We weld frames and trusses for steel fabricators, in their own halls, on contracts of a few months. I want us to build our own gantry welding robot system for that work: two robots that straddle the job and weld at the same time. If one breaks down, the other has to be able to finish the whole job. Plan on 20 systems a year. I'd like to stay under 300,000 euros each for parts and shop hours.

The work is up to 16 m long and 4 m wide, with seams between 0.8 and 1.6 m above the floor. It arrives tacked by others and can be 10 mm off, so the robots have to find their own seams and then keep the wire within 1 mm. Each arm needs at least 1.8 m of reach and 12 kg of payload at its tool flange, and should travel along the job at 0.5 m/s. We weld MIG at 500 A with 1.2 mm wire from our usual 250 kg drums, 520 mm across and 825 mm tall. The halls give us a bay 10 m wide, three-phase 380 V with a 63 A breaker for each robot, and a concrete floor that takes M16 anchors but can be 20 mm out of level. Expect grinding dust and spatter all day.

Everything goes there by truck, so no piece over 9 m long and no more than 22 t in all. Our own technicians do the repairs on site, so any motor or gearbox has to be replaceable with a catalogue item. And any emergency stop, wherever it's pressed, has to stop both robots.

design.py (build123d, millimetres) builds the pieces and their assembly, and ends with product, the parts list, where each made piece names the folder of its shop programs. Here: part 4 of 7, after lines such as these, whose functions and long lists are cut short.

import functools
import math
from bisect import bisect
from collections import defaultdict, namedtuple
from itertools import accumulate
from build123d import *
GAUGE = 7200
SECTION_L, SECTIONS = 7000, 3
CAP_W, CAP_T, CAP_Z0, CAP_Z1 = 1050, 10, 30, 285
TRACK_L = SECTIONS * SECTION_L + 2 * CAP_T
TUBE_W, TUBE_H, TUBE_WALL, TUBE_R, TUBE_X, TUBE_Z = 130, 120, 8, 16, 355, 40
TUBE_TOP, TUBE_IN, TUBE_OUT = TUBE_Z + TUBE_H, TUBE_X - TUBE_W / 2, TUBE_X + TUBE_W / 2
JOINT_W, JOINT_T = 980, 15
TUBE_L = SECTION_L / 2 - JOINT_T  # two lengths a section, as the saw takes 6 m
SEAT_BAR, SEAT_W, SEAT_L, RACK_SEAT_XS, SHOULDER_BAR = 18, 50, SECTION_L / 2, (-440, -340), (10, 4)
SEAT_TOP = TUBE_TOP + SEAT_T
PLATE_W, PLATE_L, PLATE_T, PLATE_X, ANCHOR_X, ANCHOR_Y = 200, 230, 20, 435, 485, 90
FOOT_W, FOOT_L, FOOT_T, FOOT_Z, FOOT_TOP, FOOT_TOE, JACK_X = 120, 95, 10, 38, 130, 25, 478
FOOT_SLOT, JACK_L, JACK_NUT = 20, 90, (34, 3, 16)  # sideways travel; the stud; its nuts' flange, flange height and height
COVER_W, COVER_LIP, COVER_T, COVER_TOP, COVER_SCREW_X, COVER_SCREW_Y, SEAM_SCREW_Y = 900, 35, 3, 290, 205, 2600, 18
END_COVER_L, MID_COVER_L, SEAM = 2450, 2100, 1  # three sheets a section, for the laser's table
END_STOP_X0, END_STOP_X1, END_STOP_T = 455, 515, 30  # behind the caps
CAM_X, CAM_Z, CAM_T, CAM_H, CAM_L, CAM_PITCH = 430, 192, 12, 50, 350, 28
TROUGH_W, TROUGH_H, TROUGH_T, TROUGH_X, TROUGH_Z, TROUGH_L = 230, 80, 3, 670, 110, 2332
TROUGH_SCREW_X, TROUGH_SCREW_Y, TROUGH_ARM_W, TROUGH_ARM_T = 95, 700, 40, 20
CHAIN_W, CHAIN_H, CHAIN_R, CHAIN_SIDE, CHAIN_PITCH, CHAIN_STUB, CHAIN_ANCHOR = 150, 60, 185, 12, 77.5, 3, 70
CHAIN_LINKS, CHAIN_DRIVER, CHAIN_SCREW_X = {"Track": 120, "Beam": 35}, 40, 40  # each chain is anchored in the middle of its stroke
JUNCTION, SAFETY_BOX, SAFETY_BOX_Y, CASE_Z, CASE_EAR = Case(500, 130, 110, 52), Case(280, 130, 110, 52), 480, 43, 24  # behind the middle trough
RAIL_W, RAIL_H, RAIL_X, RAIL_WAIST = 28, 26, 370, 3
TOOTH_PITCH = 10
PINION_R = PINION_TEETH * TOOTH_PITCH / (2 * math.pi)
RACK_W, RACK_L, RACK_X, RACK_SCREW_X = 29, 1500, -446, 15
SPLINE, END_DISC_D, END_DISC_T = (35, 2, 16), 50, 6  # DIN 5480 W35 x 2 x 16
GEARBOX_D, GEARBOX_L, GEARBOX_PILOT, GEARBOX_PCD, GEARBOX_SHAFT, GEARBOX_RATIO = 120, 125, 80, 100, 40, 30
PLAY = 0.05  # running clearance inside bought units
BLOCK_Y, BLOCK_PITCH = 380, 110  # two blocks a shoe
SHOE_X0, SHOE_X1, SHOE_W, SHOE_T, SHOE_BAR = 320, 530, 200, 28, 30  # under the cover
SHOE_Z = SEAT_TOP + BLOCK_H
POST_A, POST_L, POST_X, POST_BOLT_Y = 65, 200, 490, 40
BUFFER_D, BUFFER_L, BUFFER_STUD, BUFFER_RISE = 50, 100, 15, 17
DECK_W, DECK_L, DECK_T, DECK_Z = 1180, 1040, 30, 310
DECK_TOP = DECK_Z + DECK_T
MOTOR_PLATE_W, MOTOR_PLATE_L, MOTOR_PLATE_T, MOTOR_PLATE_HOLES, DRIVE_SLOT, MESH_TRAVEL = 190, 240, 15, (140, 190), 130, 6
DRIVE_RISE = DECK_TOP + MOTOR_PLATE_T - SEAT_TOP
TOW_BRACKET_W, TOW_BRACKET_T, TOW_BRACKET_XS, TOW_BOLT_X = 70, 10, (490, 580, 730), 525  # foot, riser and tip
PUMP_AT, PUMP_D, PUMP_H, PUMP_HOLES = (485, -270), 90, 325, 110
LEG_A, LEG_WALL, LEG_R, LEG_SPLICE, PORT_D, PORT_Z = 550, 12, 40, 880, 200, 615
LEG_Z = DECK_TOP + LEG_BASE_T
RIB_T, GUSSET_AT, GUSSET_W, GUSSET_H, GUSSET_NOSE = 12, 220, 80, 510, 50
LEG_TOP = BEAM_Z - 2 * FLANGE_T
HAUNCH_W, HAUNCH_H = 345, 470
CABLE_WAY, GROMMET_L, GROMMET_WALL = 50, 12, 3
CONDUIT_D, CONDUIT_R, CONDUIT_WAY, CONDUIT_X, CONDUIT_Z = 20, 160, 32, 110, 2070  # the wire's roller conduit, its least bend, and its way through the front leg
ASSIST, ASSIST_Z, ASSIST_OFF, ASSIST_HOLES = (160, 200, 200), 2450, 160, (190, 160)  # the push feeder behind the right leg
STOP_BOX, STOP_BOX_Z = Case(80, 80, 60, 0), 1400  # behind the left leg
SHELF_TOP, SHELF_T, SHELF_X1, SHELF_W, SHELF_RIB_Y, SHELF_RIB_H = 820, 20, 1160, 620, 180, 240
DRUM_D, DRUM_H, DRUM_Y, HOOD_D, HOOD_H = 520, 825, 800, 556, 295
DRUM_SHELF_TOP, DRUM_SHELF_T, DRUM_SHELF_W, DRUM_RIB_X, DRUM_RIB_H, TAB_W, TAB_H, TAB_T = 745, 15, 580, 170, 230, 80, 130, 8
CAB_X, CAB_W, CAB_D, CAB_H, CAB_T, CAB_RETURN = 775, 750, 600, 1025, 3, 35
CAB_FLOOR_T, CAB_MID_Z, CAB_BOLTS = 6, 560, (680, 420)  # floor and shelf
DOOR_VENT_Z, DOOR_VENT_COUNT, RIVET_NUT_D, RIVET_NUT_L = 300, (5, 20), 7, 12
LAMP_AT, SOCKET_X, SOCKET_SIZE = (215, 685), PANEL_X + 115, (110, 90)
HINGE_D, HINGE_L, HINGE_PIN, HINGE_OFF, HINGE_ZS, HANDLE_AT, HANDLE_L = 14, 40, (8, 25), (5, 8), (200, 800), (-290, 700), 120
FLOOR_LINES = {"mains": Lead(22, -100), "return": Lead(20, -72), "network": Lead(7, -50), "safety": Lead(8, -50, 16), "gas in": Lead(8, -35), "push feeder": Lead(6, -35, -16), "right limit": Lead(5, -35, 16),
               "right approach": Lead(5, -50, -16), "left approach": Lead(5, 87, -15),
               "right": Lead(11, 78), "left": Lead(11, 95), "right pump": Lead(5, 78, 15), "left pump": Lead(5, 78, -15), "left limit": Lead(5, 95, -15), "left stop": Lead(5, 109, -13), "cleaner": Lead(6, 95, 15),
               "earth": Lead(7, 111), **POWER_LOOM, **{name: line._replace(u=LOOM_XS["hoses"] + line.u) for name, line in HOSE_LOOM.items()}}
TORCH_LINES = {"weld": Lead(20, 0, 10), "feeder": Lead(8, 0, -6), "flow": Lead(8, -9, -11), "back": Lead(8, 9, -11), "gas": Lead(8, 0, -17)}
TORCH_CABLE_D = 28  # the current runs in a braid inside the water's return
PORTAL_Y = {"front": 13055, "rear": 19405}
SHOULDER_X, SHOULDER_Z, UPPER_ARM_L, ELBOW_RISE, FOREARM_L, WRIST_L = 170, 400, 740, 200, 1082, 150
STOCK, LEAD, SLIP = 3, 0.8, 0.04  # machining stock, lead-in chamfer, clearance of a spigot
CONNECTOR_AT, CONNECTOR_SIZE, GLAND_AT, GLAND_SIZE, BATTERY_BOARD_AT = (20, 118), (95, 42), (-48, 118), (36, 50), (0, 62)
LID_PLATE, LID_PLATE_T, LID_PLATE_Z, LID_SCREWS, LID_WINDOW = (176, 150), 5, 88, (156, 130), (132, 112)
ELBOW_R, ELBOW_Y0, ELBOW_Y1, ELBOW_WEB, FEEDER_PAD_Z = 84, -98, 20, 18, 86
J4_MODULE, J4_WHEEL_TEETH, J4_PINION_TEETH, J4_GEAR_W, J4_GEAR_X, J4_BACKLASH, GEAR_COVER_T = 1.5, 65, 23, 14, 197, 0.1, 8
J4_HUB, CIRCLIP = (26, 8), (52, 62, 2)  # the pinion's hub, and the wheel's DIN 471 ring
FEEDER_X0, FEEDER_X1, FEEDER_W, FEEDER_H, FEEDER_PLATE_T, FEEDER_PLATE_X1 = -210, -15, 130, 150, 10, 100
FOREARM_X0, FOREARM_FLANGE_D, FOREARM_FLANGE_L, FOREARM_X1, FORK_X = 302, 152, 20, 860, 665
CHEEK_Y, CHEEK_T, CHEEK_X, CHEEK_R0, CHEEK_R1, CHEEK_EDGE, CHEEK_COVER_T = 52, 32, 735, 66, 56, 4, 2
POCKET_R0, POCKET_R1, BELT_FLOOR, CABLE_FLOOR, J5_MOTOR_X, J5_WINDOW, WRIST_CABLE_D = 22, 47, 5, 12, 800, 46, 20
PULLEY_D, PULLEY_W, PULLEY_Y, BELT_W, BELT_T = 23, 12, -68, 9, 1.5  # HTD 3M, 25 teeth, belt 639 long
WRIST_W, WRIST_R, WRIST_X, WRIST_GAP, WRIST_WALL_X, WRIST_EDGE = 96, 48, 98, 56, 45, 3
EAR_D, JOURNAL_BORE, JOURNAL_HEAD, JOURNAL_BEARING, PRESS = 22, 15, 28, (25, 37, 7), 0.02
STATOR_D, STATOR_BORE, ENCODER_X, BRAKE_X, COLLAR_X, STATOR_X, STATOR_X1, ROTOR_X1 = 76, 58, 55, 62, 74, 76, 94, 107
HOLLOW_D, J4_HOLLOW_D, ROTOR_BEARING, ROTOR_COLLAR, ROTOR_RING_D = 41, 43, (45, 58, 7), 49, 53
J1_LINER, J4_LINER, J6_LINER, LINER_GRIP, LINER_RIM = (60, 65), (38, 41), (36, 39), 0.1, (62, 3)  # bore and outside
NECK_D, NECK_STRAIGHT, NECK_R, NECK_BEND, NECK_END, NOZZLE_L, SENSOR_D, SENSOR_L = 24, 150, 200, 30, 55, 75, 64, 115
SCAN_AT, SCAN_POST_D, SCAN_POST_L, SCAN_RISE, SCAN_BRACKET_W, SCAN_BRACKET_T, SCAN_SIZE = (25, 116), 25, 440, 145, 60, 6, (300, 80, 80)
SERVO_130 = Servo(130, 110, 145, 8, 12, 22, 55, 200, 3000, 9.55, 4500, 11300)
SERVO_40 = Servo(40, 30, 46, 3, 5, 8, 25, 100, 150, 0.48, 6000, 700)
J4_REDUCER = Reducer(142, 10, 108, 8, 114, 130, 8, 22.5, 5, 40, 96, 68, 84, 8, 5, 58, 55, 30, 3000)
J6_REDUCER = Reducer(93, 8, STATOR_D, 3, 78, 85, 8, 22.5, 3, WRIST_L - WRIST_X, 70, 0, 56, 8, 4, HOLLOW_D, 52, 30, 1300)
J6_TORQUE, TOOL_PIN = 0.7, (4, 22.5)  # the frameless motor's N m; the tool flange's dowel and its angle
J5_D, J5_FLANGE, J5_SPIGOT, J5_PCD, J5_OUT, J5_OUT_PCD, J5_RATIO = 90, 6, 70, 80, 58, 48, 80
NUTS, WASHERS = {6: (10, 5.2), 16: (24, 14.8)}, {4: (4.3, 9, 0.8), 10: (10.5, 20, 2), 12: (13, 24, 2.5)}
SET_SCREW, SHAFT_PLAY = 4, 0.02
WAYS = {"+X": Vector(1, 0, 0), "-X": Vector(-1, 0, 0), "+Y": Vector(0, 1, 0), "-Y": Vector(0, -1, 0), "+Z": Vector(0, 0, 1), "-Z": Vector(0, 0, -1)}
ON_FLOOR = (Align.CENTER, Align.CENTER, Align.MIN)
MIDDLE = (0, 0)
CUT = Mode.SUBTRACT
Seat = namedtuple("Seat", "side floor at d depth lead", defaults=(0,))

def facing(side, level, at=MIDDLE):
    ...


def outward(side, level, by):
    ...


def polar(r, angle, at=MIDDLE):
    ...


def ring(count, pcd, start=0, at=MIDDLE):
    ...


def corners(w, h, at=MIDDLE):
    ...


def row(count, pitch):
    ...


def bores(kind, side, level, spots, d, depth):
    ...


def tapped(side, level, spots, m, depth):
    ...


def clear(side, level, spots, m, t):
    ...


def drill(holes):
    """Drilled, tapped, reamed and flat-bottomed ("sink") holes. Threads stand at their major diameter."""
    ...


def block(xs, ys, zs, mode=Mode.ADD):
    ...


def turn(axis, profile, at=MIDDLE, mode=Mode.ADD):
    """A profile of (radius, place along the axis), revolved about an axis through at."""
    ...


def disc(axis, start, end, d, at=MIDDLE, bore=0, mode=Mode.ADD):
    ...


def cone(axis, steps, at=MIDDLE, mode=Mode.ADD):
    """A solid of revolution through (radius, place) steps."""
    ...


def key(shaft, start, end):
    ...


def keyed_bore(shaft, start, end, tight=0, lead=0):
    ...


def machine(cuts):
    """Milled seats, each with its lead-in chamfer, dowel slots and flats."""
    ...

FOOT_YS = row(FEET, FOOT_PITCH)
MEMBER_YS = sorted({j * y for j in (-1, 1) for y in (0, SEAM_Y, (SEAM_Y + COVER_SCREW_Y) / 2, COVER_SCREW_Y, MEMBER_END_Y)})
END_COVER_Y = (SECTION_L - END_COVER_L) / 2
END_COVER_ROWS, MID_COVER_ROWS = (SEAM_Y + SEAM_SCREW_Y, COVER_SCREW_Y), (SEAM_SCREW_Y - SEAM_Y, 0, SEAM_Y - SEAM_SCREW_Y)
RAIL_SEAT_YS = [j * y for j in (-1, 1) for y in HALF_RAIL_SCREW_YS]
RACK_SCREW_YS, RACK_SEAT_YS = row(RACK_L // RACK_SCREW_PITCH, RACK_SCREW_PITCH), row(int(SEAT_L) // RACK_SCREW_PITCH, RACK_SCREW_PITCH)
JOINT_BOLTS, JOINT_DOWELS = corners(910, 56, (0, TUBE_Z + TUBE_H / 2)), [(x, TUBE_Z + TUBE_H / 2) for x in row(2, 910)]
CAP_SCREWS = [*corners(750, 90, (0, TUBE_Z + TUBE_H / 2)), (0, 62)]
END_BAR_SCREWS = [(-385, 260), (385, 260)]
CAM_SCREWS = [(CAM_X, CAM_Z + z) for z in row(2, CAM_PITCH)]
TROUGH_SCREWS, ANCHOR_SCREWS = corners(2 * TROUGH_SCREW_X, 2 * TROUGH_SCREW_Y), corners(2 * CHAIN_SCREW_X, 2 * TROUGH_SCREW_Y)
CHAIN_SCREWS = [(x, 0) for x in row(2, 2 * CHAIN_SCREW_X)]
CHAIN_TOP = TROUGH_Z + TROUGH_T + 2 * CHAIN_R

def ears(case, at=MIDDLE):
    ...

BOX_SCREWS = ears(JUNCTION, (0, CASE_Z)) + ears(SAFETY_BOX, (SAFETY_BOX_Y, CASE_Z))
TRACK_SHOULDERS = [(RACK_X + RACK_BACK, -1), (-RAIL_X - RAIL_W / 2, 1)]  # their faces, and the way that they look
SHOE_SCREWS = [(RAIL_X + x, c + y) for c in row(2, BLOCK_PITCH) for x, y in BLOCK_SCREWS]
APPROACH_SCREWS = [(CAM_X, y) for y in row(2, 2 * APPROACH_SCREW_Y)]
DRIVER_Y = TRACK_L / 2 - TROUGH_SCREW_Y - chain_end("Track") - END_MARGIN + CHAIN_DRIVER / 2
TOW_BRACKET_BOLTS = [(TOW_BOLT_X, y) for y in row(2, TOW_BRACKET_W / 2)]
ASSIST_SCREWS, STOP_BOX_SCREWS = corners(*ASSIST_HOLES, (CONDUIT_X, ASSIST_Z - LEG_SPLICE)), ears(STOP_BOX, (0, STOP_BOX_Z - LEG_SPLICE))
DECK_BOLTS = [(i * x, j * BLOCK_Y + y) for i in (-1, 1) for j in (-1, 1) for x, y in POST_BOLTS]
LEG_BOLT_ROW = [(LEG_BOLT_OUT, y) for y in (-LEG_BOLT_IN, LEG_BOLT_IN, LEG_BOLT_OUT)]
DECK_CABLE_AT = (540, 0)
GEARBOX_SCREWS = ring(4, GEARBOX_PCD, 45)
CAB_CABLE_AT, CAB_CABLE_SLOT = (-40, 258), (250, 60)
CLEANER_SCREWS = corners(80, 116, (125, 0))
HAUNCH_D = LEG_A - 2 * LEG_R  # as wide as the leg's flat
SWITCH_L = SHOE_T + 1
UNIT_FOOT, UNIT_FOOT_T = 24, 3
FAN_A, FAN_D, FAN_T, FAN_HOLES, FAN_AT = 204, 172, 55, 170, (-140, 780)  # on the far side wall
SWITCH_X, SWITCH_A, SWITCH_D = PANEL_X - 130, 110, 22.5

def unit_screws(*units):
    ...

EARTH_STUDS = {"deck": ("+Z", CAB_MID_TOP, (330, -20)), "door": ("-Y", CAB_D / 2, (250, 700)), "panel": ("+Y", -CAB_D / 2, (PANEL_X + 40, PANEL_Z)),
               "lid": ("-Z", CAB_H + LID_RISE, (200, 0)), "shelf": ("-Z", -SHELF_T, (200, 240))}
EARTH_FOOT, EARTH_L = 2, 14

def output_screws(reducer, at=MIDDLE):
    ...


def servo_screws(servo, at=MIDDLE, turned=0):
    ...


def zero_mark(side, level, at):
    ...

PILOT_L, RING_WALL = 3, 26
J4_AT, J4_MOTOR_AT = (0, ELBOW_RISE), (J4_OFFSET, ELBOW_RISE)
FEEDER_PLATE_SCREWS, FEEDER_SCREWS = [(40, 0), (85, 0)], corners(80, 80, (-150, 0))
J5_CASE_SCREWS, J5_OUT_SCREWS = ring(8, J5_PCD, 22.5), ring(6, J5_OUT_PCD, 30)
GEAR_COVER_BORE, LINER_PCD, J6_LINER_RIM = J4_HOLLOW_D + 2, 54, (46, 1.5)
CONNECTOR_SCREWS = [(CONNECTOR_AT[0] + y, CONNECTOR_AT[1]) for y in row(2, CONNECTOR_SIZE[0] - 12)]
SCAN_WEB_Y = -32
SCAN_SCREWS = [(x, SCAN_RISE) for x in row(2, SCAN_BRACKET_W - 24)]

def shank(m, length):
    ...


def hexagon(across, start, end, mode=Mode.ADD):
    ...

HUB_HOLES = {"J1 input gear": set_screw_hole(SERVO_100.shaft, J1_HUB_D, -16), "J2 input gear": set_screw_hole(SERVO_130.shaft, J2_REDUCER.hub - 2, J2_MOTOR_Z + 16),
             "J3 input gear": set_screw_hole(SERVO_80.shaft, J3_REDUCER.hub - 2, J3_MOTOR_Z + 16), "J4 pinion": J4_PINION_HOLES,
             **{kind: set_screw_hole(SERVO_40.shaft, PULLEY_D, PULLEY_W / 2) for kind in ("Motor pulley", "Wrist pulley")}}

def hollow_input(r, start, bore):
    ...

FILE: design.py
def make_j4_wave_generator():
    """Its tube runs right through the reducer and carries the J4 wheel."""
    end, seat, r = FOREARM_X0 - J4_GEAR_X, FOREARM_X0 - J4_GEAR_X - J4_GEAR_W, J4_REDUCER.hub / 2
    with BuildPart() as part:
        hollow_input(J4_REDUCER, -J4_REDUCER.spigot_l, J4_HOLLOW_D)
        turn("Z", [(J4_HOLLOW_D / 2, 0), (r, 0), (r, seat - 6), (r + 2, seat - 6), (r + 2, seat), (r - SHAFT_PLAY / 2, seat), (r - SHAFT_PLAY / 2, end + 4.5), (r - 0.5, end + 5), (J4_HOLLOW_D / 2, end + 5)])
        disc("Z", end, end + CIRCLIP[2] + 0.1, CIRCLIP[1], bore=CIRCLIP[0], mode=CUT)
        key(J4_REDUCER.hub, seat + 1, end - 1)
    return part.part


def make_j6_wave_generator():
    with BuildPart() as part:
        hollow_input(J6_REDUCER, -J6_REDUCER.spigot_l, HOLLOW_D)
        disc("Z", -J6_REDUCER.spigot_l, ROTOR_X1 - WRIST_X, ROTOR_BEARING[0] - 2 * PRESS, mode=CUT)
    return part.part


J5_SEAT_Y = -CHEEK_Y - BELT_FLOOR
J5_HEIGHT = -WRIST_W / 2 - J5_SEAT_Y


def make_j5_case():
    with BuildPart() as part:
        turn("Z", [(J5_OUT / 2 + PLAY, -J5_FLANGE), (J5_D / 2, -J5_FLANGE), (J5_D / 2, 0), (J5_SPIGOT / 2 - SLIP / 2, 0), (J5_SPIGOT / 2 - SLIP / 2, BELT_FLOOR + 1), (J5_OUT / 2 + PLAY, BELT_FLOOR + 1),
                   (J5_OUT / 2 + PLAY, 3 + PLAY), (J5_OUT / 2 + 2 + PLAY, 3 + PLAY), (J5_OUT / 2 + 2 + PLAY, -3 - PLAY), (J5_OUT / 2 + PLAY, -3 - PLAY)])
        drill(clear("-Z", -J5_FLANGE, J5_CASE_SCREWS, 3, J5_FLANGE))
    return part.part


def make_j5_output():
    with BuildPart() as part:
        cone("Z", [(J5_OUT / 2, -J5_FLANGE), (J5_OUT / 2, -3), (J5_OUT / 2 + 2, -3), (J5_OUT / 2 + 2, 3), (J5_OUT / 2, 3), (J5_OUT / 2, J5_HEIGHT), (EAR_D / 2 - SLIP / 2, J5_HEIGHT), (EAR_D / 2 - SLIP / 2, J5_HEIGHT + PILOT_L)])
        cone("Z", [(SERVO_40.shaft / 2 + PLAY, -J5_FLANGE), (SERVO_40.shaft / 2 + PLAY, -3 - PLAY), (17, -3 - PLAY), (17, 5 + PLAY)], mode=CUT)
        drill(clear("-Z", -J5_FLANGE, J5_OUT_SCREWS, 4, J5_FLANGE + J5_HEIGHT))
    return part.part


def make_j5_wave_generator():
    end, r = PULLEY_Y - PULLEY_W - J5_SEAT_Y, (SERVO_40.shaft - SHAFT_PLAY) / 2
    with BuildPart() as part:
        cone("Z", [(r - 0.4, end), (r, end + 0.4), (r, -3), (16.5, -3), (16.5, 5)])
        key(SERVO_40.shaft, end + 1, end + PULLEY_W - 1)
    return part.part


def make_pulley(kind):
    """Only the motor's has flanges, so that the slack belt slides off the other. Their teeth aren't drawn"""
    rim = (PULLEY_W - BELT_W - 0.6) / 2
    with BuildPart() as part:
        disc("Z", 0, PULLEY_W, PULLEY_D)
        if kind == "Motor pulley":
            for z in (0, PULLEY_W - rim):
                disc("Z", z, z + rim, PULLEY_D + 5)
        keyed_bore(SERVO_40.shaft, 0, PULLEY_W)
        drill(HUB_HOLES[kind])
    return part.part


def make_belt():
    with BuildPart() as part:
        with BuildSketch():
            SlotCenterToCenter(FOREARM_L - J5_MOTOR_X, PULLEY_D + 2 * BELT_T)
            SlotCenterToCenter(FOREARM_L - J5_MOTOR_X, PULLEY_D, mode=CUT)
        extrude(amount=BELT_W / 2, both=True)
    return part.part


# ================================================================ Equipment
def make_buffer():
    with BuildPart() as part:
        shank(10, BUFFER_STUD)
        cone("Z", [(BUFFER_D / 2, 0), (BUFFER_D / 2, BUFFER_L - 8), (BUFFER_D / 2 - 5, BUFFER_L)])
    return part.part


def make_limit_switch():
    """Screwed in until it is 2 over the cam, then locked by its nut."""
    with BuildPart() as part:
        shank(12, SWITCH_L)
        hexagon(17, 0, 4)
        disc("Z", 4, 24, 12)
    return part.part


def make_grease_pump():
    with BuildPart() as part:
        Box(PUMP_HOLES + 22, 60, 8, align=ON_FLOOR)
        cone("Z", [(38, 8), (38, 85), (PUMP_D / 2 + 2, 95), (PUMP_D / 2 + 2, 135)])
        drill(clear("+Z", 8, [(x, 0) for x in row(2, PUMP_HOLES)], 8, 8))
    return part.part


def make_grease_tank():
    with BuildPart() as part:
        cone("Z", [(PUMP_D / 2, 135), (PUMP_D / 2, PUMP_H - 8), (PUMP_D / 2 - 8, PUMP_H)])
    return part.part


def chain_sides(outline):
    for x in (-CHAIN_W / 2, CHAIN_W / 2 - CHAIN_SIDE):
        add(Solid.extrude(outline.moved(Location((x, 0, 0))), (CHAIN_SIDE, 0, 0)))


def chain_links(places):
    """Two cross bars and a pivot boss on each side for each link; a place lies on the chain's outer face, z inward."""
    with Locations(*places):
        with Locations((0, 0, 4), (0, 0, CHAIN_H - 4)):
            Box(CHAIN_W - CHAIN_SIDE, 20, 5)
        with Locations(*(Location((i * CHAIN_W / 2, 0, CHAIN_H / 2), (0, 90, 0)) for i in (-1, 1))):
            Cylinder(14, 4)


def make_chain_run(links):
    run = links * CHAIN_PITCH
    with BuildPart() as part:
        chain_sides(Face(Wire.make_polygon([(0, 0, 0), (0, run, 0), (0, run, CHAIN_H), (0, 0, CHAIN_H)])))
        chain_links([Pos(0, run / 2 + y, 0) for y in row(links, CHAIN_PITCH)])
    return part.part


def make_chain_bend():
    """Each chain has the length that half its stroke needs, and lies as it does with its driver at the stroke's near end."""
    stub = CHAIN_STUB * CHAIN_PITCH
    with BuildSketch(Plane.YZ) as side:
        with Locations((0, CHAIN_R)):
            Circle(CHAIN_R)
            Circle(CHAIN_R - CHAIN_H, mode=CUT)
            Rectangle(CHAIN_R, 2 * CHAIN_R, align=(Align.MIN, Align.CENTER), mode=CUT)
        with Locations((0, 2 * CHAIN_R)):
            Rectangle(stub, CHAIN_H, align=(Align.MIN, Align.MAX))
    with BuildPart() as part:
        chain_sides(side.sketch.face())
        chain_links([Pos(0, 0, CHAIN_R) * Rot(-angle, 0, 0) * Pos(0, 0, -CHAIN_R) for angle in range(15, 180, 30)] + [Pos(0, stub / 2 + y, 2 * CHAIN_R) * Rot(180, 0, 0) for y in row(CHAIN_STUB, CHAIN_PITCH)])
    return part.part


def chain_bracket(length):
    """An end link with its strain relief."""
    with BuildPart() as part:
        Box(CHAIN_W, length, 4, align=ON_FLOOR)
        chain_sides(Face(Wire.make_polygon([(0, -length / 2, 0), (0, length / 2, 0), (0, length / 2, CHAIN_H / 3), (0, -length / 2, CHAIN_H)])))
        drill(clear("+Z", 4, CHAIN_SCREWS, 6, 4))
    return part.part


def make_chain_anchor():
    return chain_bracket(CHAIN_ANCHOR)


def make_chain_driver():
    return chain_bracket(CHAIN_DRIVER)


def make_wire_drum():
    with BuildPart() as part:
        Cylinder(DRUM_D / 2, DRUM_H, align=ON_FLOOR)
        cone("Z", [(150, 12), (150, DRUM_H - 150), (DRUM_D / 2 - 6, DRUM_H - 150), (DRUM_D / 2 - 6, DRUM_H)], mode=CUT)  # the coil stands round a free core
    return part.part


def make_drum_hood():
    with BuildPart() as part:
        turn("Z", [(DRUM_D / 2 - 8, 0), (DRUM_D / 2 + 0.2, 0), (DRUM_D / 2 + 0.2, -12), (HOOD_D / 2, -12), (HOOD_D / 2, 4), (18, HOOD_H), (7, HOOD_H), (7, HOOD_H - 6), (14, HOOD_H - 6)])
    return part.part


def make_push_feeder():
    """Pushes the wire with a set force, so that the feeder on the arm only meters it"""
    width, height, depth = ASSIST
    with BuildPart() as part:
        Box(width, height, depth, align=ON_FLOOR)
        fillet(part.edges().filter_by(Axis.Z), 8)
        Box(ASSIST_HOLES[0] + 24, height - 16, 6, align=ON_FLOOR)
        disc("Y", -height / 2 - 20, height / 2 + 20, CONDUIT_D + 8, (0, ASSIST_OFF))  # couplings for the conduit
        drill(clear("+Z", 6, corners(*ASSIST_HOLES), 8, 6))
    return part.part


def make_torch_cleaner():
    """Nozzle clamp and reamer at the front, the air motor behind them."""
    with BuildPart() as part:
        block((0, 290), (-70, 70), (0, 15))
        block((290, 420), (-60, 60), (-25, 95))
        block((110, 290), (-42, 42), (15, 88))
        disc("Z", 95, 112, 46, (385, 0))
        block((305, 345), (-30, 30), (95, 135))
        disc("Z", 15, 70, 24, (14, 0))
        fillet(part.edges().filter_by(Axis.Y).group_by(Axis.X)[-1], 20)
        with BuildSketch(facing("+X", 180, (0, 165))):
            RectangleRounded(70, 60, 8)
        extrude(amount=170)  # wire cutter
        cone("Z", [(20, 70), (52, 90), (52, 160), (36, 180)], (14, 0))  # anti-spatter bottle
        drill(clear("+Z", 15, CLEANER_SCREWS, 8, 15))
    return part.part


def make_cabinet_unit(u, screws=unit_screws, m=5):
    with BuildPart() as part:
        Box(u.w, u.d, u.h, align=ON_FLOOR)
        fillet(part.edges().filter_by(Axis.Z), 4)
        Box(u.w - 12, u.d + 2 * UNIT_FOOT, UNIT_FOOT_T, align=ON_FLOOR)
        drill(clear("+Z", UNIT_FOOT_T, screws(u._replace(at=MIDDLE)), m, UNIT_FOOT_T))
    return part.part


def wall_box(case, holes=()):
    with BuildPart() as part:
        with Locations((0, -case.drop)):
            Box(case.length, case.height, case.depth, align=ON_FLOOR)
        fillet(part.edges().filter_by(Axis.Z), 6)
        Box(case.length + 2 * CASE_EAR, 40, UNIT_FOOT_T, align=ON_FLOOR)
        drill(clear("+Z", UNIT_FOOT_T, ears(case), 5, UNIT_FOOT_T) + list(holes))
    return part.part


def make_junction_box():
    """The site's mains, earth, network, work return, gas and air end here."""
    return wall_box(JUNCTION)


def make_safety_controller():
    """Its sockets take the desk's stop button and reset, the fence's gates, and the light curtains."""
    with BuildPart() as part:
        add(wall_box(SAFETY_BOX))
        for x in row(4, 60):
            disc("Z", SAFETY_BOX.depth, SAFETY_BOX.depth + 18, 26, (x, -SAFETY_BOX.drop - 40), bore=18)
    return part.part


def make_stop_box():
    return wall_box(STOP_BOX, bores("sink", "+Z", STOP_BOX.depth, [MIDDLE], BARREL_M, BARREL_L + 2))


# Grommets lie with their rims on z = 0. Their inner lips aren't drawn, so they stand as pressed in
GROMMET_GRIP, GROMMET_RIM = 0.6, 3


def make_grommet(d):
    with BuildPart() as part:
        cone("Z", [((d + GROMMET_GRIP) / 2, -GROMMET_L), ((d + GROMMET_GRIP) / 2, 0), (d / 2 + 5, 0), (d / 2 + 5, GROMMET_RIM)])
        disc("Z", -GROMMET_L, GROMMET_RIM, d - 2 * GROMMET_WALL, mode=CUT)
    return part.part


def slot_plug():
    with BuildPart() as part:
        for grow, height in ((GROMMET_GRIP, -CAB_FLOOR_T), (10, GROMMET_RIM)):
            with BuildSketch():
                SlotOverall(*(size + grow for size in CAB_CABLE_SLOT))
            extrude(amount=height)
    return part.part


def make_deck_grommet():
    with BuildPart() as part:
        add(slot_plug())
        with BuildSketch():
            SlotOverall(*(size - 2 * GROMMET_WALL for size in CAB_CABLE_SLOT))
        extrude(amount=CAB_FLOOR_T, both=True, mode=CUT)
    return part.part


def make_cabinet_entry():
    """It grips each line and takes its pull."""
    with BuildPart() as part:
        add(slot_plug())
        for line in FLOOR_LINES.values():
            disc("Z", -CAB_FLOOR_T, GROMMET_RIM, line.d + 0.2, (line.u, -line.v), mode=CUT)
    return part.part


def make_arm_entry():
    with BuildPart() as part:
        for grow, height in ((GROMMET_GRIP, -LID_PLATE_T), (4, GROMMET_RIM)):
            with BuildSketch():
                RectangleRounded(GLAND_SIZE[0] + grow, GLAND_SIZE[1] + grow, 6 + grow / 2)
            extrude(amount=height)
        for line in TORCH_LINES.values():
            disc("Z", -LID_PLATE_T, GROMMET_RIM, line.d + 0.2, (line.u, -line.v), mode=CUT)
    return part.part


def make_fan():
    """It blows in through a filter mat, so that no fume enters the drives' room by its slots."""
    with BuildPart() as part:
        with BuildSketch():
            RectangleRounded(FAN_A, FAN_A, 8)
        extrude(amount=4)
        disc("Z", -FAN_T, 0, FAN_D)
        disc("Z", 4, 22, FAN_A - 10)
        disc("Z", -FAN_T, 19, FAN_D - 6, mode=CUT)
        with BuildSketch(Plane.XY.offset(19)):
            with GridLocations(1, 14, 1, 12):
                Rectangle(FAN_D, 10)
            Circle(FAN_D / 2 - 3, mode=Mode.INTERSECT)
        extrude(amount=3, mode=CUT)
        with BuildSketch(Plane.XY.offset(-FAN_T)):
            Circle(34)
            with PolarLocations(56, 7):
                Rectangle(56, 18, rotation=8)
        extrude(amount=30)
        drill(clear("+Z", 4, corners(FAN_HOLES, FAN_HOLES), 5, 4))
    return part.part


def make_hinge_pin():
    """The half on the cabinet's side wall; z is the hinge's axis."""
    with BuildPart() as part:
        cone("Z", [(HINGE_D / 2, -HINGE_L), (HINGE_D / 2, 0), (HINGE_PIN[0] / 2, 0), (HINGE_PIN[0] / 2, HINGE_PIN[1] - 1), (HINGE_PIN[0] / 2 - 1, HINGE_PIN[1])])
        block((-HINGE_OFF[0], CAB_T - HINGE_OFF[0]), (-35, 0), (-HINGE_L, 0))
    return part.part


def make_hinge_socket():
    with BuildPart() as part:
        disc("Z", 0, HINGE_L, HINGE_D)
        block((-35, 0), (CAB_T - HINGE_OFF[1], 2 * CAB_T - HINGE_OFF[1]), (0, HINGE_L))
        disc("Z", 0, HINGE_PIN[1] + 2, HINGE_PIN[0] + 0.2, mode=CUT)
    return part.part


HANDLE_TAPS = tapped("-Z", 0, [(0, y) for y in row(2, HANDLE_L)], 5, 12)


def make_door_handle():
    with BuildPart() as part:
        Box(14, HANDLE_L + 14, 45, align=ON_FLOOR)
        fillet(part.edges().filter_by(Axis.X).group_by(Axis.Z)[-1], 18)
        block((-7, 7), (7 - HANDLE_L / 2, HANDLE_L / 2 - 7), (0, 33), CUT)
        drill(HANDLE_TAPS)
    return part.part


BARREL_M, BARREL_L = 22, 40  # panel devices for a 22.5 hole


def make_stop_button():
    with BuildPart() as part:
        shank(BARREL_M, BARREL_L)
        cone("Z", [(15, 0), (15, 12), (20, 14), (20, 24), (12, 29)])
    return part.part


def make_pilot_lamp():
    with BuildPart() as part:
        shank(BARREL_M, BARREL_L)
        cone("Z", [(15, 0), (15, 6), (10, 12)])
    return part.part


def make_pendant_socket():
    """The teach pendant plugs in under its flap."""
    with BuildPart() as part:
        shank(BARREL_M, BARREL_L)
        Box(*SOCKET_SIZE, 6, align=ON_FLOOR)
        Box(SOCKET_SIZE[0] - 12, SOCKET_SIZE[1] - 12, 14, align=ON_FLOOR)
    return part.part


def make_main_switch():
    with BuildPart() as part:
        shank(BARREL_M, BARREL_L)
        Box(SWITCH_A, SWITCH_A, 8, align=ON_FLOOR)
        disc("Z", 8, 18, 60)
        block((-7, 7), (-36, 36), (18, 36))
    return part.part


def make_connector():
    with BuildPart() as part:
        Box(*CONNECTOR_SIZE, 4, align=ON_FLOOR)
        Box(CONNECTOR_SIZE[0] - 24, CONNECTOR_SIZE[1] - 4, 28, align=ON_FLOOR)
        block((-30, 30), (-13, 13), (-14, 0))
        drill(clear("+Z", 4, [(x - CONNECTOR_AT[0], 0) for x, _ in CONNECTOR_SCREWS], 4, 4))
    return part.part


FEEDER_Z = FEEDER_PAD_Z + FEEDER_PLATE_T
FEEDER_TAPS = tapped("-Z", FEEDER_Z, FEEDER_SCREWS, 8, 14)


def make_wire_feeder():
    with BuildPart() as part:
        block((FEEDER_X0, FEEDER_X1), (-FEEDER_W / 2, FEEDER_W / 2), (ELBOW_RISE - FEEDER_H / 2, ELBOW_RISE + FEEDER_H / 2))
        fillet(part.edges().filter_by(Axis.Y), 14)
        block((FEEDER_X0 + 6, FEEDER_X0 + 114), (-52, 52), (FEEDER_Z, ELBOW_RISE))  # insulating foot
        disc("X", FEEDER_X0 - 22, FEEDER_X1 + 25, TORCH_CABLE_D + 12, J4_AT)  # wire inlet and torch socket
        disc("Y", 0, FEEDER_W / 2 + 60, 76, (FEEDER_X0 + 90, ELBOW_RISE))  # feed motor
        drill(FEEDER_TAPS)
    return part.part


# The hollow wrist's tool flange: a 70 h7 spigot, 8 x M4 on 56 and a 4 mm dowel. An ISO 9409-1 flange of this size has no room for the torch cable
TORCH_FLANGE_D, TORCH_FLANGE_T, TORCH_SCREW_X, SENSOR_PILOT, SENSOR_FLANGE_T = 84, 12, 7, 44, 5
TOOL_PIN_AT, SENSOR_SCREWS = polar(J6_REDUCER.out_pcd / 2, TOOL_PIN[1]), ring(4, TORCH_FLANGE_D - 10, 45)
TOOL_PIN_HOLE = bores("sink", "+Z", J6_REDUCER.height, [TOOL_PIN_AT], TOOL_PIN[0], 5)
SENSOR_PIN_AT, SENSOR_PIN_DEPTH = polar(J6_REDUCER.out_pcd / 2, TOOL_PIN[1] + 180), 7
TORCH_FLANGE_TAPS = tapped("+X", TORCH_FLANGE_T, SENSOR_SCREWS, 4, 9)


def make_torch_flange():
    """x runs out of the tool flange. Spigots centre it and the shock sensor. Each side has its own dowel in a blind hole, so that no metal runs from torch to arm."""
    with BuildPart() as part:
        disc("X", -PILOT_L, TORCH_FLANGE_T, TORCH_FLANGE_D, bore=J6_LINER[0])
        machine([Seat("-X", 0, MIDDLE, J6_REDUCER.out + SLIP, PILOT_L, 0.5), Seat("-X", J6_LINER_RIM[1] + 0.1, MIDDLE, J6_LINER_RIM[0] + 0.4, J6_LINER_RIM[1] + 0.1),
                 Seat("+X", TORCH_FLANGE_T - PILOT_L, MIDDLE, SENSOR_PILOT + SLIP, PILOT_L, 0.5)])
        drill(clear("+X", TORCH_FLANGE_T, output_screws(J6_REDUCER), 4, TORCH_FLANGE_T) + bores("sink", "+X", TORCH_FLANGE_T, output_screws(J6_REDUCER), 8, TORCH_FLANGE_T - TORCH_SCREW_X)
              + bores("sink", "-X", 0, [TOOL_PIN_AT], TOOL_PIN[0] + SHAFT_PLAY, 6) + bores("sink", "+X", TORCH_FLANGE_T, [SENSOR_PIN_AT], TOOL_PIN[0], SENSOR_PIN_DEPTH)
              + TORCH_FLANGE_TAPS + zero_mark("+Z", TORCH_FLANGE_D / 2, (PILOT_L, 0)))
    return part.part


def make_shock_sensor():
    seat, back = TORCH_FLANGE_T, TORCH_FLANGE_T + SENSOR_FLANGE_T
    with BuildPart() as part:
        cone("X", [(SENSOR_PILOT / 2, seat - PILOT_L + 0.5), (SENSOR_PILOT / 2, seat), (TORCH_FLANGE_D / 2, seat), (TORCH_FLANGE_D / 2, back), (SENSOR_D / 2, back), (SENSOR_D / 2, SENSOR_L - 45),
                   (24, SENSOR_L - 35), (27, SENSOR_L - 25), (17, SENSOR_L)])
        disc("X", 0, 35, TORCH_CABLE_D + 2, mode=CUT)
        drill(clear("-X", seat, SENSOR_SCREWS, 4, SENSOR_FLANGE_T) + bores("sink", "-X", seat, [SENSOR_PIN_AT], TOOL_PIN[0] + SHAFT_PLAY, 4))
    return part.part


NECK_WAY = Vector(math.cos(math.radians(NECK_BEND)), 0, -math.sin(math.radians(NECK_BEND)))
NECK_TIP = Vector(NECK_STRAIGHT - NECK_R * NECK_WAY.Z, 0, NECK_R * (NECK_WAY.X - 1)) + NECK_WAY * NECK_END


def make_torch_neck():
    with BuildPart() as part:
        with BuildLine(Plane.XZ) as path:
            Line((SENSOR_L, 0), (NECK_STRAIGHT, 0))
            JernArc((NECK_STRAIGHT, 0), (1, 0), NECK_R, -NECK_BEND)
            Line((NECK_TIP.X - NECK_WAY.X * NECK_END, NECK_TIP.Z - NECK_WAY.Z * NECK_END), (NECK_TIP.X, NECK_TIP.Z))
        with BuildSketch(Plane.YZ.offset(SENSOR_L)):
            Circle(NECK_D / 2)
        sweep(path=path.wire())
    return part.part


def make_torch_nozzle():
    with BuildPart() as part:
        cone("Z", [(NECK_D / 2 + 1, 0), (NECK_D / 2 + 1, NOZZLE_L - 25), (9, NOZZLE_L)])
        disc("Z", NOZZLE_L - 20, NOZZLE_L, 14, bore=6, mode=CUT)  # gas leaves round the contact tip
    return part.part


SCANNER_TAPS = tapped("-Y", SCAN_WEB_Y + SCAN_BRACKET_T, SCAN_SCREWS, 6, 12)


def make_scanner():
    y0 = SCAN_WEB_Y + SCAN_BRACKET_T
    with BuildPart() as part:
        block((-SCAN_SIZE[0] / 2 - 15, SCAN_SIZE[0] / 2 - 15), (y0, y0 + SCAN_SIZE[1]), (SCAN_RISE - SCAN_SIZE[2] / 2, SCAN_RISE + SCAN_SIZE[2] / 2))
        fillet(part.edges().filter_by(Axis.Y), 12)
        for x in (-120, -15, 90):  # two cameras and the laser between them
            disc("Z", SCAN_RISE, SCAN_RISE + SCAN_SIZE[2] / 2 + 8, 44, (x, y0 + SCAN_SIZE[1] / 2))
        drill(SCANNER_TAPS)
    return part.part


# ================================================================ Where the copies go, and in what order
places, bodies, motors = defaultdict(list), defaultdict(list), {}
joins, joints, couples, drives, stops, tools, mounted, order = [], [], [], [], [], [], [], []
RIGHT, LEFT, BACK, FRONT, UP, DOWN = (WAYS[side] for side in ("+X", "-X", "+Y", "-Y", "+Z", "-Z"))
HALF_TURN = Rot(0, 0, 180)


class Job:
    """A list of assembly steps, with the frame that places are given in and the body that copies belong to."""

    def __init__(self, steps, frame=Location(), body="ground", name=None):
        self.steps, self.frame, self.body, self.name = steps, frame, body, name

    def at(self, place=Location(), body=None):
        return Job(self.steps, self.frame * place, body or self.body, self.name)

    def aside(self, name):
        """A sub-assembly, built by itself and then brought in."""
        return Job([], self.frame, self.body, name)

    def spot(self, p=(0, 0, 0)):
        return [round(v, 3) for v in (self.frame * Pos(Vector(p))).position]

    def way(self, v):
        return [round(b - a, 5) for a, b in zip(self.frame.position, (self.frame * Pos(Vector(v))).position)]

    def lay(self, kind, *where):
        names = []
        for place in where or [Location()]:
            places[kind].append(self.frame * place)
            names.append(f"{kind}-{len(places[kind])}")
        bodies[self.body] += names
        return names

    def step(self, names, way=None, travel=0, path=None):
        how = {"path": [self.way(move) for move in path]} if path else {"from": self.way(way), "travel": travel} if way else {}
        self.steps.append({"put": names, **how})
        return names

    def put(self, kind, where=None, way=None, travel=0, path=None):
        return self.step(self.lay(kind, *(where if isinstance(where, list) else [where or Location()])), way, travel, path)

    def bring(self, group, way=None, travel=0, path=None):
        self.steps.append({"group": group.name, "steps": group.steps})
        self.step(["@" + group.name], way, travel, path)

    def screws(self, kind, side, level, spots, approach=None, washers=False):
        """Screws go straight in; under an overhang they first approach from the side. All but the covers' take medium thread-locker, which isn't listed as a join"""
        m, length = map(int, kind.rpartition("M")[2].split("x"))
        if washers:
            self.put(f"Washer M{m}", [facing(side, level, at).location for at in spots], WAYS[side], 10)
            level = outward(side, level, WASHERS[m][2])
        return self.put(kind, [facing(side, level, at).location for at in spots], WAYS[side], length + 2, approach and [WAYS[side] * (length + 25), *approach])

    def joint(self, name, on, axis, span=None, kind="hinge"):
        """A joint at this frame's origin that moves this job's body."""
        joints.append({"name": name, "type": kind, "on": on, "moves": self.body, "at": self.spot(), "axis": self.way(axis), **({"range": span} if span else {})})


def join(how, these, those):
    joins.extend([a, b, how] for a in these for b in those)


def weld(job, kind, where, way, travel, *to):
    names = job.put(kind, where, way, travel)
    for others in to:
        join("weld", names, others)
    return names


def grommets(job, kind, side, level, spots, wall):
    join("press", job.put(kind, [facing(side, level, at).location for at in spots], WAYS[side], GROMMET_L + 5), wall)


def earth_stud(job, name, plate):
    side, level, at = EARTH_STUDS[name]
    weld(job, "Earth stud", facing(side, level, at).location, WAYS[side], 20, plate)
    job.put("Nut M6", facing(side, outward(side, level, EARTH_FOOT), at).location, WAYS[side], EARTH_L + 2)


def keyed(job, kind, where, shaft, travel):
    """A gear or pulley, slid on from below over its key and locked by a set screw."""
    names = job.put(kind, where, DOWN, travel)
    job.at(where).put("Set screw M4x4", facing("+Y", (shaft - SHAFT_PLAY) / 2 + SET_SCREW, HUB_HOLES[kind][0].at).location, BACK, 12)
    return names


def follow(follower, driver, ratio, between, **how):
    couples.append({"follows": follower, "drive": driver, **({"ratio": ratio} if ratio else {}), "between": between, **(how or {"unit": True})})


def track_frame(side, y):
    return Pos(side * GAUGE / 2, y, 0) * (HALF_TURN if side < 0 else Location())


def bed_section(job, name, with_trough, end):
    """One welded section: four tubes, cross members, end flanges, seats and foot brackets. Returns its flanges, and the outer end stop if "end" is 1 or -1."""
    bed = job.aside(name)
    tubes, flanges, stop, z = {}, {}, None, TUBE_Z + TUBE_H / 2
    half = lambda y: 1 if y > 0 else -1
    tubes[-1, -1] = bed.put("Bed tube", Pos(-TUBE_X, -TUBE_L / 2, z))
    tubes[-1, 1] = weld(bed, "Bed tube", Pos(-TUBE_X, TUBE_L / 2, z), BACK, 100, tubes[-1, -1])
    members = bed.put("Cross member", [Pos(0, y, 0) for y in MEMBER_YS], RIGHT, 100)
    tubes[1, -1] = bed.put("Bed tube", Pos(TUBE_X, -TUBE_L / 2, z), RIGHT, 100)
    tubes[1, 1] = weld(bed, "Bed tube", Pos(TUBE_X, TUBE_L / 2, z), RIGHT, 200, tubes[1, -1])
    for member, y in zip(members, MEMBER_YS):
        join("weld", [member], tubes[-1, half(y)] + tubes[1, half(y)])
    for j, y in ((-1, -SECTION_L / 2), (1, SECTION_L / 2 - JOINT_T)):
        flanges[j] = weld(bed, "Section flange", Pos(0, y, 0), BACK * j, 50, tubes[-1, j] + tubes[1, j])
    for j in (-1, 1):
        seats = {i: weld(bed, kind, Pos(0, j * SEAT_L / 2, TUBE_TOP), UP, 150, tubes[i, j]) for i, kind in ((-1, "Rack seat"), (1, "Rail seat"))}
        weld(bed, "Track shoulder", [Pos(x, j * SEAT_L / 2, TUBE_TOP + SEAT_BAR) * Rot(0, 0, 90 - 90 * i) for x, i in TRACK_SHOULDERS], UP, 150, seats[-1])
    for i, turned in ((1, Location()), (-1, HALF_TURN)):
        for foot, y in zip(bed.put("Foot bracket", [Pos(0, y, 0) * turned for y in FOOT_YS], RIGHT * i, 100), FOOT_YS):
            join("weld", [foot], tubes[i, half(y)])
    for i, turned in ((-1, HALF_TURN), (1, Location())) if end else ():
        stop = weld(bed, "End stop", Pos(0, end * (SECTION_L / 2 - JOINT_T - END_STOP_T / 2), 0) * turned, RIGHT * i, 120, tubes[i, end], flanges[end])
    if with_trough and end:
        weld(bed, "Home cam", Pos(CAM_X, end * SECTION_L / 2, 0) * (HALF_TURN if end > 0 else Location()), RIGHT, 60, tubes[1, end])
    if with_trough:
        ys = [c + y for c in row(3, TROUGH_L + SEAM) for y in row(2, 2 * TROUGH_SCREW_Y)]
        for arm, y in zip(bed.put("Trough arm", [Pos(0, y, 0) for y in ys], RIGHT, 120), ys):
            join("weld", [arm], tubes[1, half(y)])
    job.bring(bed, UP, 400)
    return flanges, stop


def chain(job, where):
    """An energy chain whose anchor lies on this frame's origin; it runs toward -y."""
    start = Pos(0, -CHAIN_ANCHOR / 2 - CHAIN_LINKS[where] * CHAIN_PITCH, 0)
    job.step(job.lay("Chain anchor") + job.lay(f"{where} chain run", start) + job.lay("Chain bend", start), UP, 150)
    job.screws("Button screw M6x20", "+Z", 4, CHAIN_SCREWS)


def chain_driver(job):
    """It hangs under this frame; the chain comes to it from -y."""
    hung = job.at(Rot(0, 180, 0))
    hung.put("Chain driver", None, UP, 20)
    hung.screws("Button screw M6x10", "+Z", 4, CHAIN_SCREWS)

def track(job, side):
    """Returns its racks and end stops by their place along y, and the buffers of both carriages."""
    track = job.at(track_frame(side, TRACK_L / 2))
    centres = row(SECTIONS, SECTION_L)
    feet = [(i * JACK_X, c + y) for i in (-1, 1) for c in centres for y in FOOT_YS]
    track.put("Stud M16x90", [Pos(*at, JACK_L) for at in feet], UP, PLATE_T + 5)
    track.put("Flange nut", [facing("-Z", FOOT_Z, at).location for at in feet], UP, JACK_L)
    flanges, end_stops = {}, {}
    for k, c in enumerate(centres):
        end = round(c / centres[-1])
        flanges[k], end_stops[end * side] = bed_section(track.at(Pos(0, c, 0)), f"{'left' if side < 0 else 'right'} bed {k + 1}", side > 0, end)
    track.put("Flange nut", [Pos(*at, FOOT_Z + FOOT_T) for at in feet], UP, JACK_L - FOOT_Z)
    for k, y in enumerate(row(SECTIONS - 1, SECTION_L)):
        join("press", track.put("Dowel 12x30", [facing("+Y", y - JOINT_T, at).location for at in JOINT_DOWELS], FRONT, 35), flanges[k][1])
        track.screws("Bolt M16x50", "-Y", y - JOINT_T, JOINT_BOLTS)
        track.put("Nut M16", [facing("+Y", y + JOINT_T, at).location for at in JOINT_BOLTS], BACK, 25)

    # Rails and racks bridge the sections' joints.
    rail_ys, rack_ys = row(2 * SECTIONS - 1, SEAT_L), row(SECTIONS * SECTION_L // RACK_L, RACK_L)
    for first in (0, 1):
        track.put("Rail", [Pos(i * RAIL_X, y, SEAT_TOP) for i in (-1, 1) for y in rail_ys[first::2]], UP, 120)
    track.put("Half rail", [turned * Pos(i * RAIL_X, rail_ys[-1] + SEAT_L / 2, SEAT_TOP) for i in (-1, 1) for turned in (Location(), HALF_TURN)], UP, 120)
    track.screws("Screw M8x30", "+Z", SEAT_TOP + RAIL_H - 12, [(i * RAIL_X, c + y) for i in (-1, 1) for c in row(2 * SECTIONS, SEAT_L) for y in RAIL_SEAT_YS])
    racks = {}
    for first in (0, 1):
        racks.update(zip(rack_ys[first::2], track.put("Rack", [Pos(RACK_X, y, SEAT_TOP) for y in rack_ys[first::2]], UP, 120)))
    track.screws("Screw M8x35", "+Z", SEAT_TOP + RACK_W - 9, [(RACK_X + RACK_SCREW_X, c + y) for c in rack_ys for y in RACK_SCREW_YS])
    buffers = {}
    for tag, y in PORTAL_Y.items():
        buffers[tag] = shoes(job.at(track_frame(side, y), f"{tag} portal"), tag, side, y)
    upside_down = lambda y: Pos(0, y, COVER_TOP) * Rot(0, 180, 0)
    track.put("End cover", [Pos(0, c, 0) * turned * upside_down(END_COVER_Y) for c in centres for turned in (HALF_TURN, Location())], UP, 100)
    track.put("Middle cover", [upside_down(c) for c in centres], UP, 100)
    rows = [*MID_COVER_ROWS, *(j * y for j in (-1, 1) for y in END_COVER_ROWS)]
    track.screws("Button screw M6x10", "+Z", COVER_TOP, [(x, c + y) for x in row(2, 2 * COVER_SCREW_X) for c in centres for y in rows])
    for j, face in ((-1, "-Y"), (1, "+Y")):
        end, inside = j * TRACK_L / 2, j * (TRACK_L / 2 - CAP_T)
        cap = track.aside(f"cap {side} {j}")
        cap.put("Cam cap" if side < 0 else "End cap", Pos(0, min(end, inside), 0))
        cap.put("End bar", Pos(0, inside, 0) * (HALF_TURN if j > 0 else Location()), FRONT * j, 50)
        cap.screws("Button screw M8x25", face, end, END_BAR_SCREWS)
        if side < 0:
            cap.put("Limit cam", Pos(0, min(inside, inside - j * CAM_L), 0), FRONT * j, 50)
            cap.screws("Button screw M6x20", face, end, CAM_SCREWS)
        track.bring(cap, BACK * j, CAM_L + 50)
        track.screws("Button screw M8x25", face, end, CAP_SCREWS)
    if side > 0:
        ys = [c + y for c in centres for y in row(3, TROUGH_L + SEAM)]
        track.put("Trough", [Pos(TROUGH_X, y, TROUGH_Z) for y in ys if y], UP, 200)
        middle = track.at(Pos(TROUGH_X, 0, TROUGH_Z))
        feed = middle.aside("feed trough")
        sheet = feed.put("Feed trough")
        join("crimp", feed.put("Rivet nut", [facing("+X", TROUGH_W / 2, at).location for at in BOX_SCREWS], RIGHT, RIVET_NUT_L + 5), sheet)
        middle.bring(feed, UP, 200)
        for kind, y in (("Junction box", 0), ("Safety controller", SAFETY_BOX_Y)):
            middle.put(kind, facing("+X", TROUGH_W / 2, (y, CASE_Z)).location, RIGHT, 50)
        middle.screws("Screw M5x14", "+X", TROUGH_W / 2 + UNIT_FOOT_T, BOX_SCREWS)
        floor, guided = middle.at(Pos(0, 0, TROUGH_T)), ys[1:-1]  # no upper run glides in the end troughs
        for turned in (Location(), HALF_TURN):
            floor.at(turned).put("Chain guide", [Pos(0, y, 0) for y in guided], path=[LEFT * 10, UP * 100])
        floor.screws("Button screw M6x20", "+Z", TROUGH_T, [(x, c + y) for c in guided for x, y in TROUGH_SCREWS])
        floor.screws("Button screw M6x12", "+Z", 0, [(x, c + y) for c in (ys[0], ys[-1]) for x, y in TROUGH_SCREWS])
        for turned in (Location(), HALF_TURN):  # the rear portal's chain runs the other way, and its bend lies behind that portal
            chain(floor.at(turned * Pos(0, -TROUGH_SCREW_Y, 0)), "Track")
    return racks, end_stops, buffers


def approach_switch(tag, side):
    """Between the portals, each has a switch on one track and the cam for the other's switch on the other track."""
    return (tag == "front") == (side < 0)


def shoes(job, tag, side, y):
    """The blocks of one carriage, run on from its portal's own end of the track, and their shoes."""
    out = -side if tag == "front" else side
    run = min(y, TRACK_L - y) if tag == "rear" else y
    buffers = {}
    for j in (-out, out):
        for k in (-out, out):
            job.put("Guide block", [Pos(i * RAIL_X, j * BLOCK_Y + k * BLOCK_PITCH / 2, SEAT_TOP) for i in (-1, 1)], BACK * out, run + 2 * BLOCK_Y)
    for i in (-1, 1):
        for j in (-1, 1):
            here = job.at(Pos(0, j * BLOCK_Y, SHOE_Z) * (HALF_TURN if i < 0 else Location()))
            shoe = here.aside(f"{tag} shoe {side} {i} {j}")
            plate = shoe.put("Shoe")
            post = shoe.at(Pos(POST_X, 0, SHOE_T) * (HALF_TURN if i * j < 0 else Location()))
            weld(post, "Shoe post", None, UP, 50, plate)
            buffers[j * side] = post.put("Buffer", facing("+Y", POST_L / 2, (0, BUFFER_RISE)).location, BACK, BUFFER_STUD + 5)
            if i > 0 and (j == out or approach_switch(tag, side)):
                shoe.put("Limit switch", Pos(CAM_X, 0, SHOE_T), UP, SHOE_T + 8)
            elif i > 0:
                shoe.put("Approach cam", Pos(CAM_X, 0, 0) * (HALF_TURN if j < 0 else Location()) * Pos(-CAM_X, 0, 0), DOWN, 20)
                shoe.screws("Screw M6x40", "+Z", SHOE_T, APPROACH_SCREWS)
            here.bring(shoe, UP, 120)
            here.screws("Screw M10x40", "+Z", SHOE_T, SHOE_SCREWS)
    return buffers


def servo(job, s, rotor_body, way=UP, travel=0):
    """A servo motor whose flange lies on this frame, its shaft toward -z. Returns stator and rotor."""
    stator, rotor = job.lay(f"Servo {s.frame} stator"), job.at(body=rotor_body).lay(f"Servo {s.frame} rotor")
    job.step(stator + rotor + job.lay(f"Servo {s.frame} brake") + job.lay(f"Servo {s.frame} encoder"), way if travel else None, travel)
    job.at(body=rotor_body).joint(rotor_body, job.body, UP)
    motors[rotor_body.removesuffix(" rotor")] = job, s
    return stator + rotor


def rack_drive(job, name, slide, along, racks, hand):
    """Servo, gearbox and pinion. The frame lies on the rack's pitch line, "along" from the rack's middle; hand is 1 if the slide runs toward its +y."""
    face = job.at(Pos(-PINION_R, 0, DRIVE_RISE))
    unit = face.aside(name)
    nearest = min(racks, key=lambda y: abs(y - along))
    spin = Rot(0, 0, -math.degrees(math.remainder(along - nearest, TOOTH_PITCH) / PINION_R))
    turning = unit.at(spin, f"{name} pinion")
    output, sun = turning.lay("Gearbox output"), unit.at(HALF_TURN, f"{name} rotor").lay("Gearbox sun")
    unit.step(unit.lay("Gearbox case") + output + sun)
    unit.put("Motor plate", None, DOWN, DRIVE_RISE + 20)
    unit.screws("Screw M10x30", "-Z", -MOTOR_PLATE_T, GEARBOX_SCREWS)
    pinion = turning.put("Pinion", Pos(0, 0, -DRIVE_RISE), DOWN, RACK_W + 5)
    turning.put("End disc", Pos(0, 0, -DRIVE_RISE - END_DISC_T), DOWN, 20)
    turning.screws("Screw M10x25", "-Z", -DRIVE_RISE - END_DISC_T, [MIDDLE])
    motor = servo(unit.at(Pos(0, 0, GEARBOX_L) * HALF_TURN), SERVO_130, f"{name} rotor", UP, SERVO_130.shaft_l + 10)
    join("press", motor[1:], sun)
    unit.screws("Screw M8x25", "+Z", GEARBOX_L + SERVO_130.flange, servo_screws(SERVO_130))
    face.bring(unit, LEFT, 300)
    face.screws("Screw M12x45", "+Z", 0, corners(*MOTOR_PLATE_HOLES), washers=True)
    turning.joint(f"{name} pinion", job.body, UP)
    follow(f"{name} pinion", slide, -hand * math.degrees(1 / PINION_R), pinion + [racks[nearest]])
    follow(f"{name} rotor", f"{name} pinion", GEARBOX_RATIO, sun + output)
    force = SERVO_130.torque * GEARBOX_RATIO * 0.9 / (PINION_R / 1000)
    drives.append({"joint": slide, "by": motor, "rated": round(force), "peak": round(1.3 * force), "speed": 500, "brake": True})  # the drive's torque limit spares the gearbox


def leg(job, tag, side):
    """One welded leg; the right ones carry the shelves and the cleaner's bracket."""
    leg = job.aside(f"{tag} leg {side}")
    base = leg.put("Leg base", Pos(0, 0, DECK_TOP))
    shells = {}
    for j in (-1, 1):
        plane = Plane((0, j * LEG_A / 2, (LEG_Z + LEG_SPLICE) / 2), x_dir=(j, 0, 0), z_dir=(0, -j, 0))
        shells[j] = weld(leg, "Leg shell", plane.location, UP, LEG_SPLICE, base, *shells.values())
    kind = "Leg tube" if side < 0 else "Conduit leg tube" if tag == "front" else "Feeder leg tube"
    upright = Pos(0, 0, LEG_SPLICE) * (HALF_TURN if side < 0 else Location())
    tube = weld(leg, kind, upright, UP, 100, *shells.values())
    top = weld(leg, "Leg flange", Pos(0, 0, LEG_TOP), UP, 100, tube)
    for j in (-1, 1):
        on_face = lambda x, z: Pos(x, j * LEG_A / 2, z) * Rot(0, 0, 90 * j)
        weld(leg, "Foot gusset", [on_face(x, LEG_Z) for x in row(2, 2 * GUSSET_AT)], BACK * j, 120, base, shells[j])
        weld(leg, "Leg rib", [on_face(x, LEG_TOP) for x in row(3, GUSSET_AT)], BACK * j, 120, top, tube)
        for i in (-1, 1):
            weld(leg, "Foot gusset", Pos(i * LEG_A / 2, j * GUSSET_AT, LEG_Z) * Rot(0, 0, 90 - 90 * i), RIGHT * i, 120, base, shells[j])
    weld(leg, "Side rib", [Pos(LEG_A / 2, y, LEG_TOP) for y in row(2, 2 * GUSSET_AT)], RIGHT, 60, top, tube)
    cheeks = weld(leg, "Haunch cheek", [Pos(-LEG_A / 2, y, LEG_TOP) * HALF_TURN for y in row(2, HAUNCH_D - RIB_T)], LEFT, 400, top, tube)
    slope = Plane((-LEG_A / 2 - HAUNCH_W / 2, 0, LEG_TOP - HAUNCH_H / 2), x_dir=(-HAUNCH_W, 0, HAUNCH_H), z_dir=(HAUNCH_H, 0, HAUNCH_W))
    weld(leg, "Haunch plate", slope.location, -slope.z_dir, 100, cheeks)
    shelf = None
    if side > 0:
        plate = weld(leg, "Cabinet shelf", Pos(0, 0, SHELF_TOP - SHELF_T), RIGHT, 150, *shells.values())
        for j in (-1, 1):
            weld(leg, "Cabinet rib", Pos(LEG_A / 2, j * SHELF_RIB_Y, SHELF_TOP - SHELF_T), RIGHT, 1000, plate, shells[j])
        j = -1 if tag == "front" else 1
        earth_stud(leg.at(Pos(CAB_X, 0, SHELF_TOP)), "shelf", plate)
        drum = leg.at(Rot(0, 0, 90 * j))
        shelf = weld(drum, "Drum shelf", Pos(0, 0, DRUM_SHELF_TOP - DRUM_SHELF_T), RIGHT, 150, shells[j])
        weld(drum, "Drum rib", [Pos(LEG_A / 2, y, DRUM_SHELF_TOP - DRUM_SHELF_T) for y in row(2, 2 * DRUM_RIB_X)], RIGHT, 900, shelf, shells[j])
        weld(drum, "Drum tab", [Pos(DRUM_Y, 0, DRUM_SHELF_TOP) * Rot(0, 0, a) * Pos(DRUM_D / 2 + 2, 0, 0) for a in range(45, 360, 90)], UP, 200, shelf)
        bracket = weld(leg, "Cleaner bracket", None, LEFT, 150, tube, *shells.values())
        weld(leg, "Cleaner strut", None, FRONT, 150, bracket)
        for face in ("-Y", "+Y") if tag == "front" else ():
            grommets(leg, "Conduit grommet", face, outward(face, 0, LEG_A / 2), [(CONDUIT_X, CONDUIT_Z)], tube)
    job.bring(leg, UP, 400)
    for angle in range(0, 360, 90):
        job.at(Rot(0, 0, angle)).screws("Bolt M20x45", "+Z", LEG_Z, LEG_BOLT_ROW, [RIGHT * 700] if angle else [RIGHT * 65, BACK * 900])
    behind = job.at(upright)
    if side > 0:
        behind.put("Push feeder", facing("+Y", LEG_A / 2, (CONDUIT_X, ASSIST_Z - LEG_SPLICE)).location, BACK, 50)
        behind.screws("Screw M8x20", "+Y", LEG_A / 2 + 6, ASSIST_SCREWS)
    else:
        box = behind.at(facing("+Y", LEG_A / 2, (0, STOP_BOX_Z - LEG_SPLICE)).location)
        box.put("Stop box", None, UP, 50)
        box.screws("Screw M5x14", "+Z", UNIT_FOOT_T, ears(STOP_BOX))
        box.put("Stop button", Pos(0, 0, STOP_BOX.depth), UP, BARREL_L + 5)
    return shelf


def carriage(job, tag, side, y, racks):
    deck = job.put("Deck", Pos(0, 0, DECK_Z) if side > 0 else Pos(0, 0, DECK_TOP) * Rot(180, 0, 0), UP, 100)
    grommets(job, "Grommet", "+Z", DECK_TOP, [DECK_CABLE_AT], deck)
    job.screws("Screw M16x55", "+Z", DECK_TOP, DECK_BOLTS)
    rack_drive(job.at(Pos(RACK_X, 0, SEAT_TOP)), f"{tag} {'left' if side < 0 else 'right'} drive", f"{tag} travel", side * (y - TRACK_L / 2), racks, side)
    pump = job.at(Pos(PUMP_AT[0], side * PUMP_AT[1], DECK_TOP))
    pump.step(pump.lay("Grease pump") + pump.lay("Grease tank"), UP, 50)
    pump.screws("Screw M8x25", "+Z", 8, [(x, 0) for x in row(2, PUMP_HOLES)])
    if side > 0:
        out = -1 if tag == "front" else 1
        tow = job.at(Pos(0, -out * DRIVER_Y, 0)).aside(f"{tag} track tow")
        tow.put("Tow bracket")
        chain_driver(tow.at(Pos(TROUGH_X, 0, CHAIN_TOP) * (HALF_TURN if out > 0 else Location())))
        job.bring(tow, UP, 50)
        job.screws("Screw M10x30", "+Z", DECK_TOP + TOW_BRACKET_T, [(x, y - out * DRIVER_Y) for x, y in TOW_BRACKET_BOLTS])
    return leg(job, tag, side)
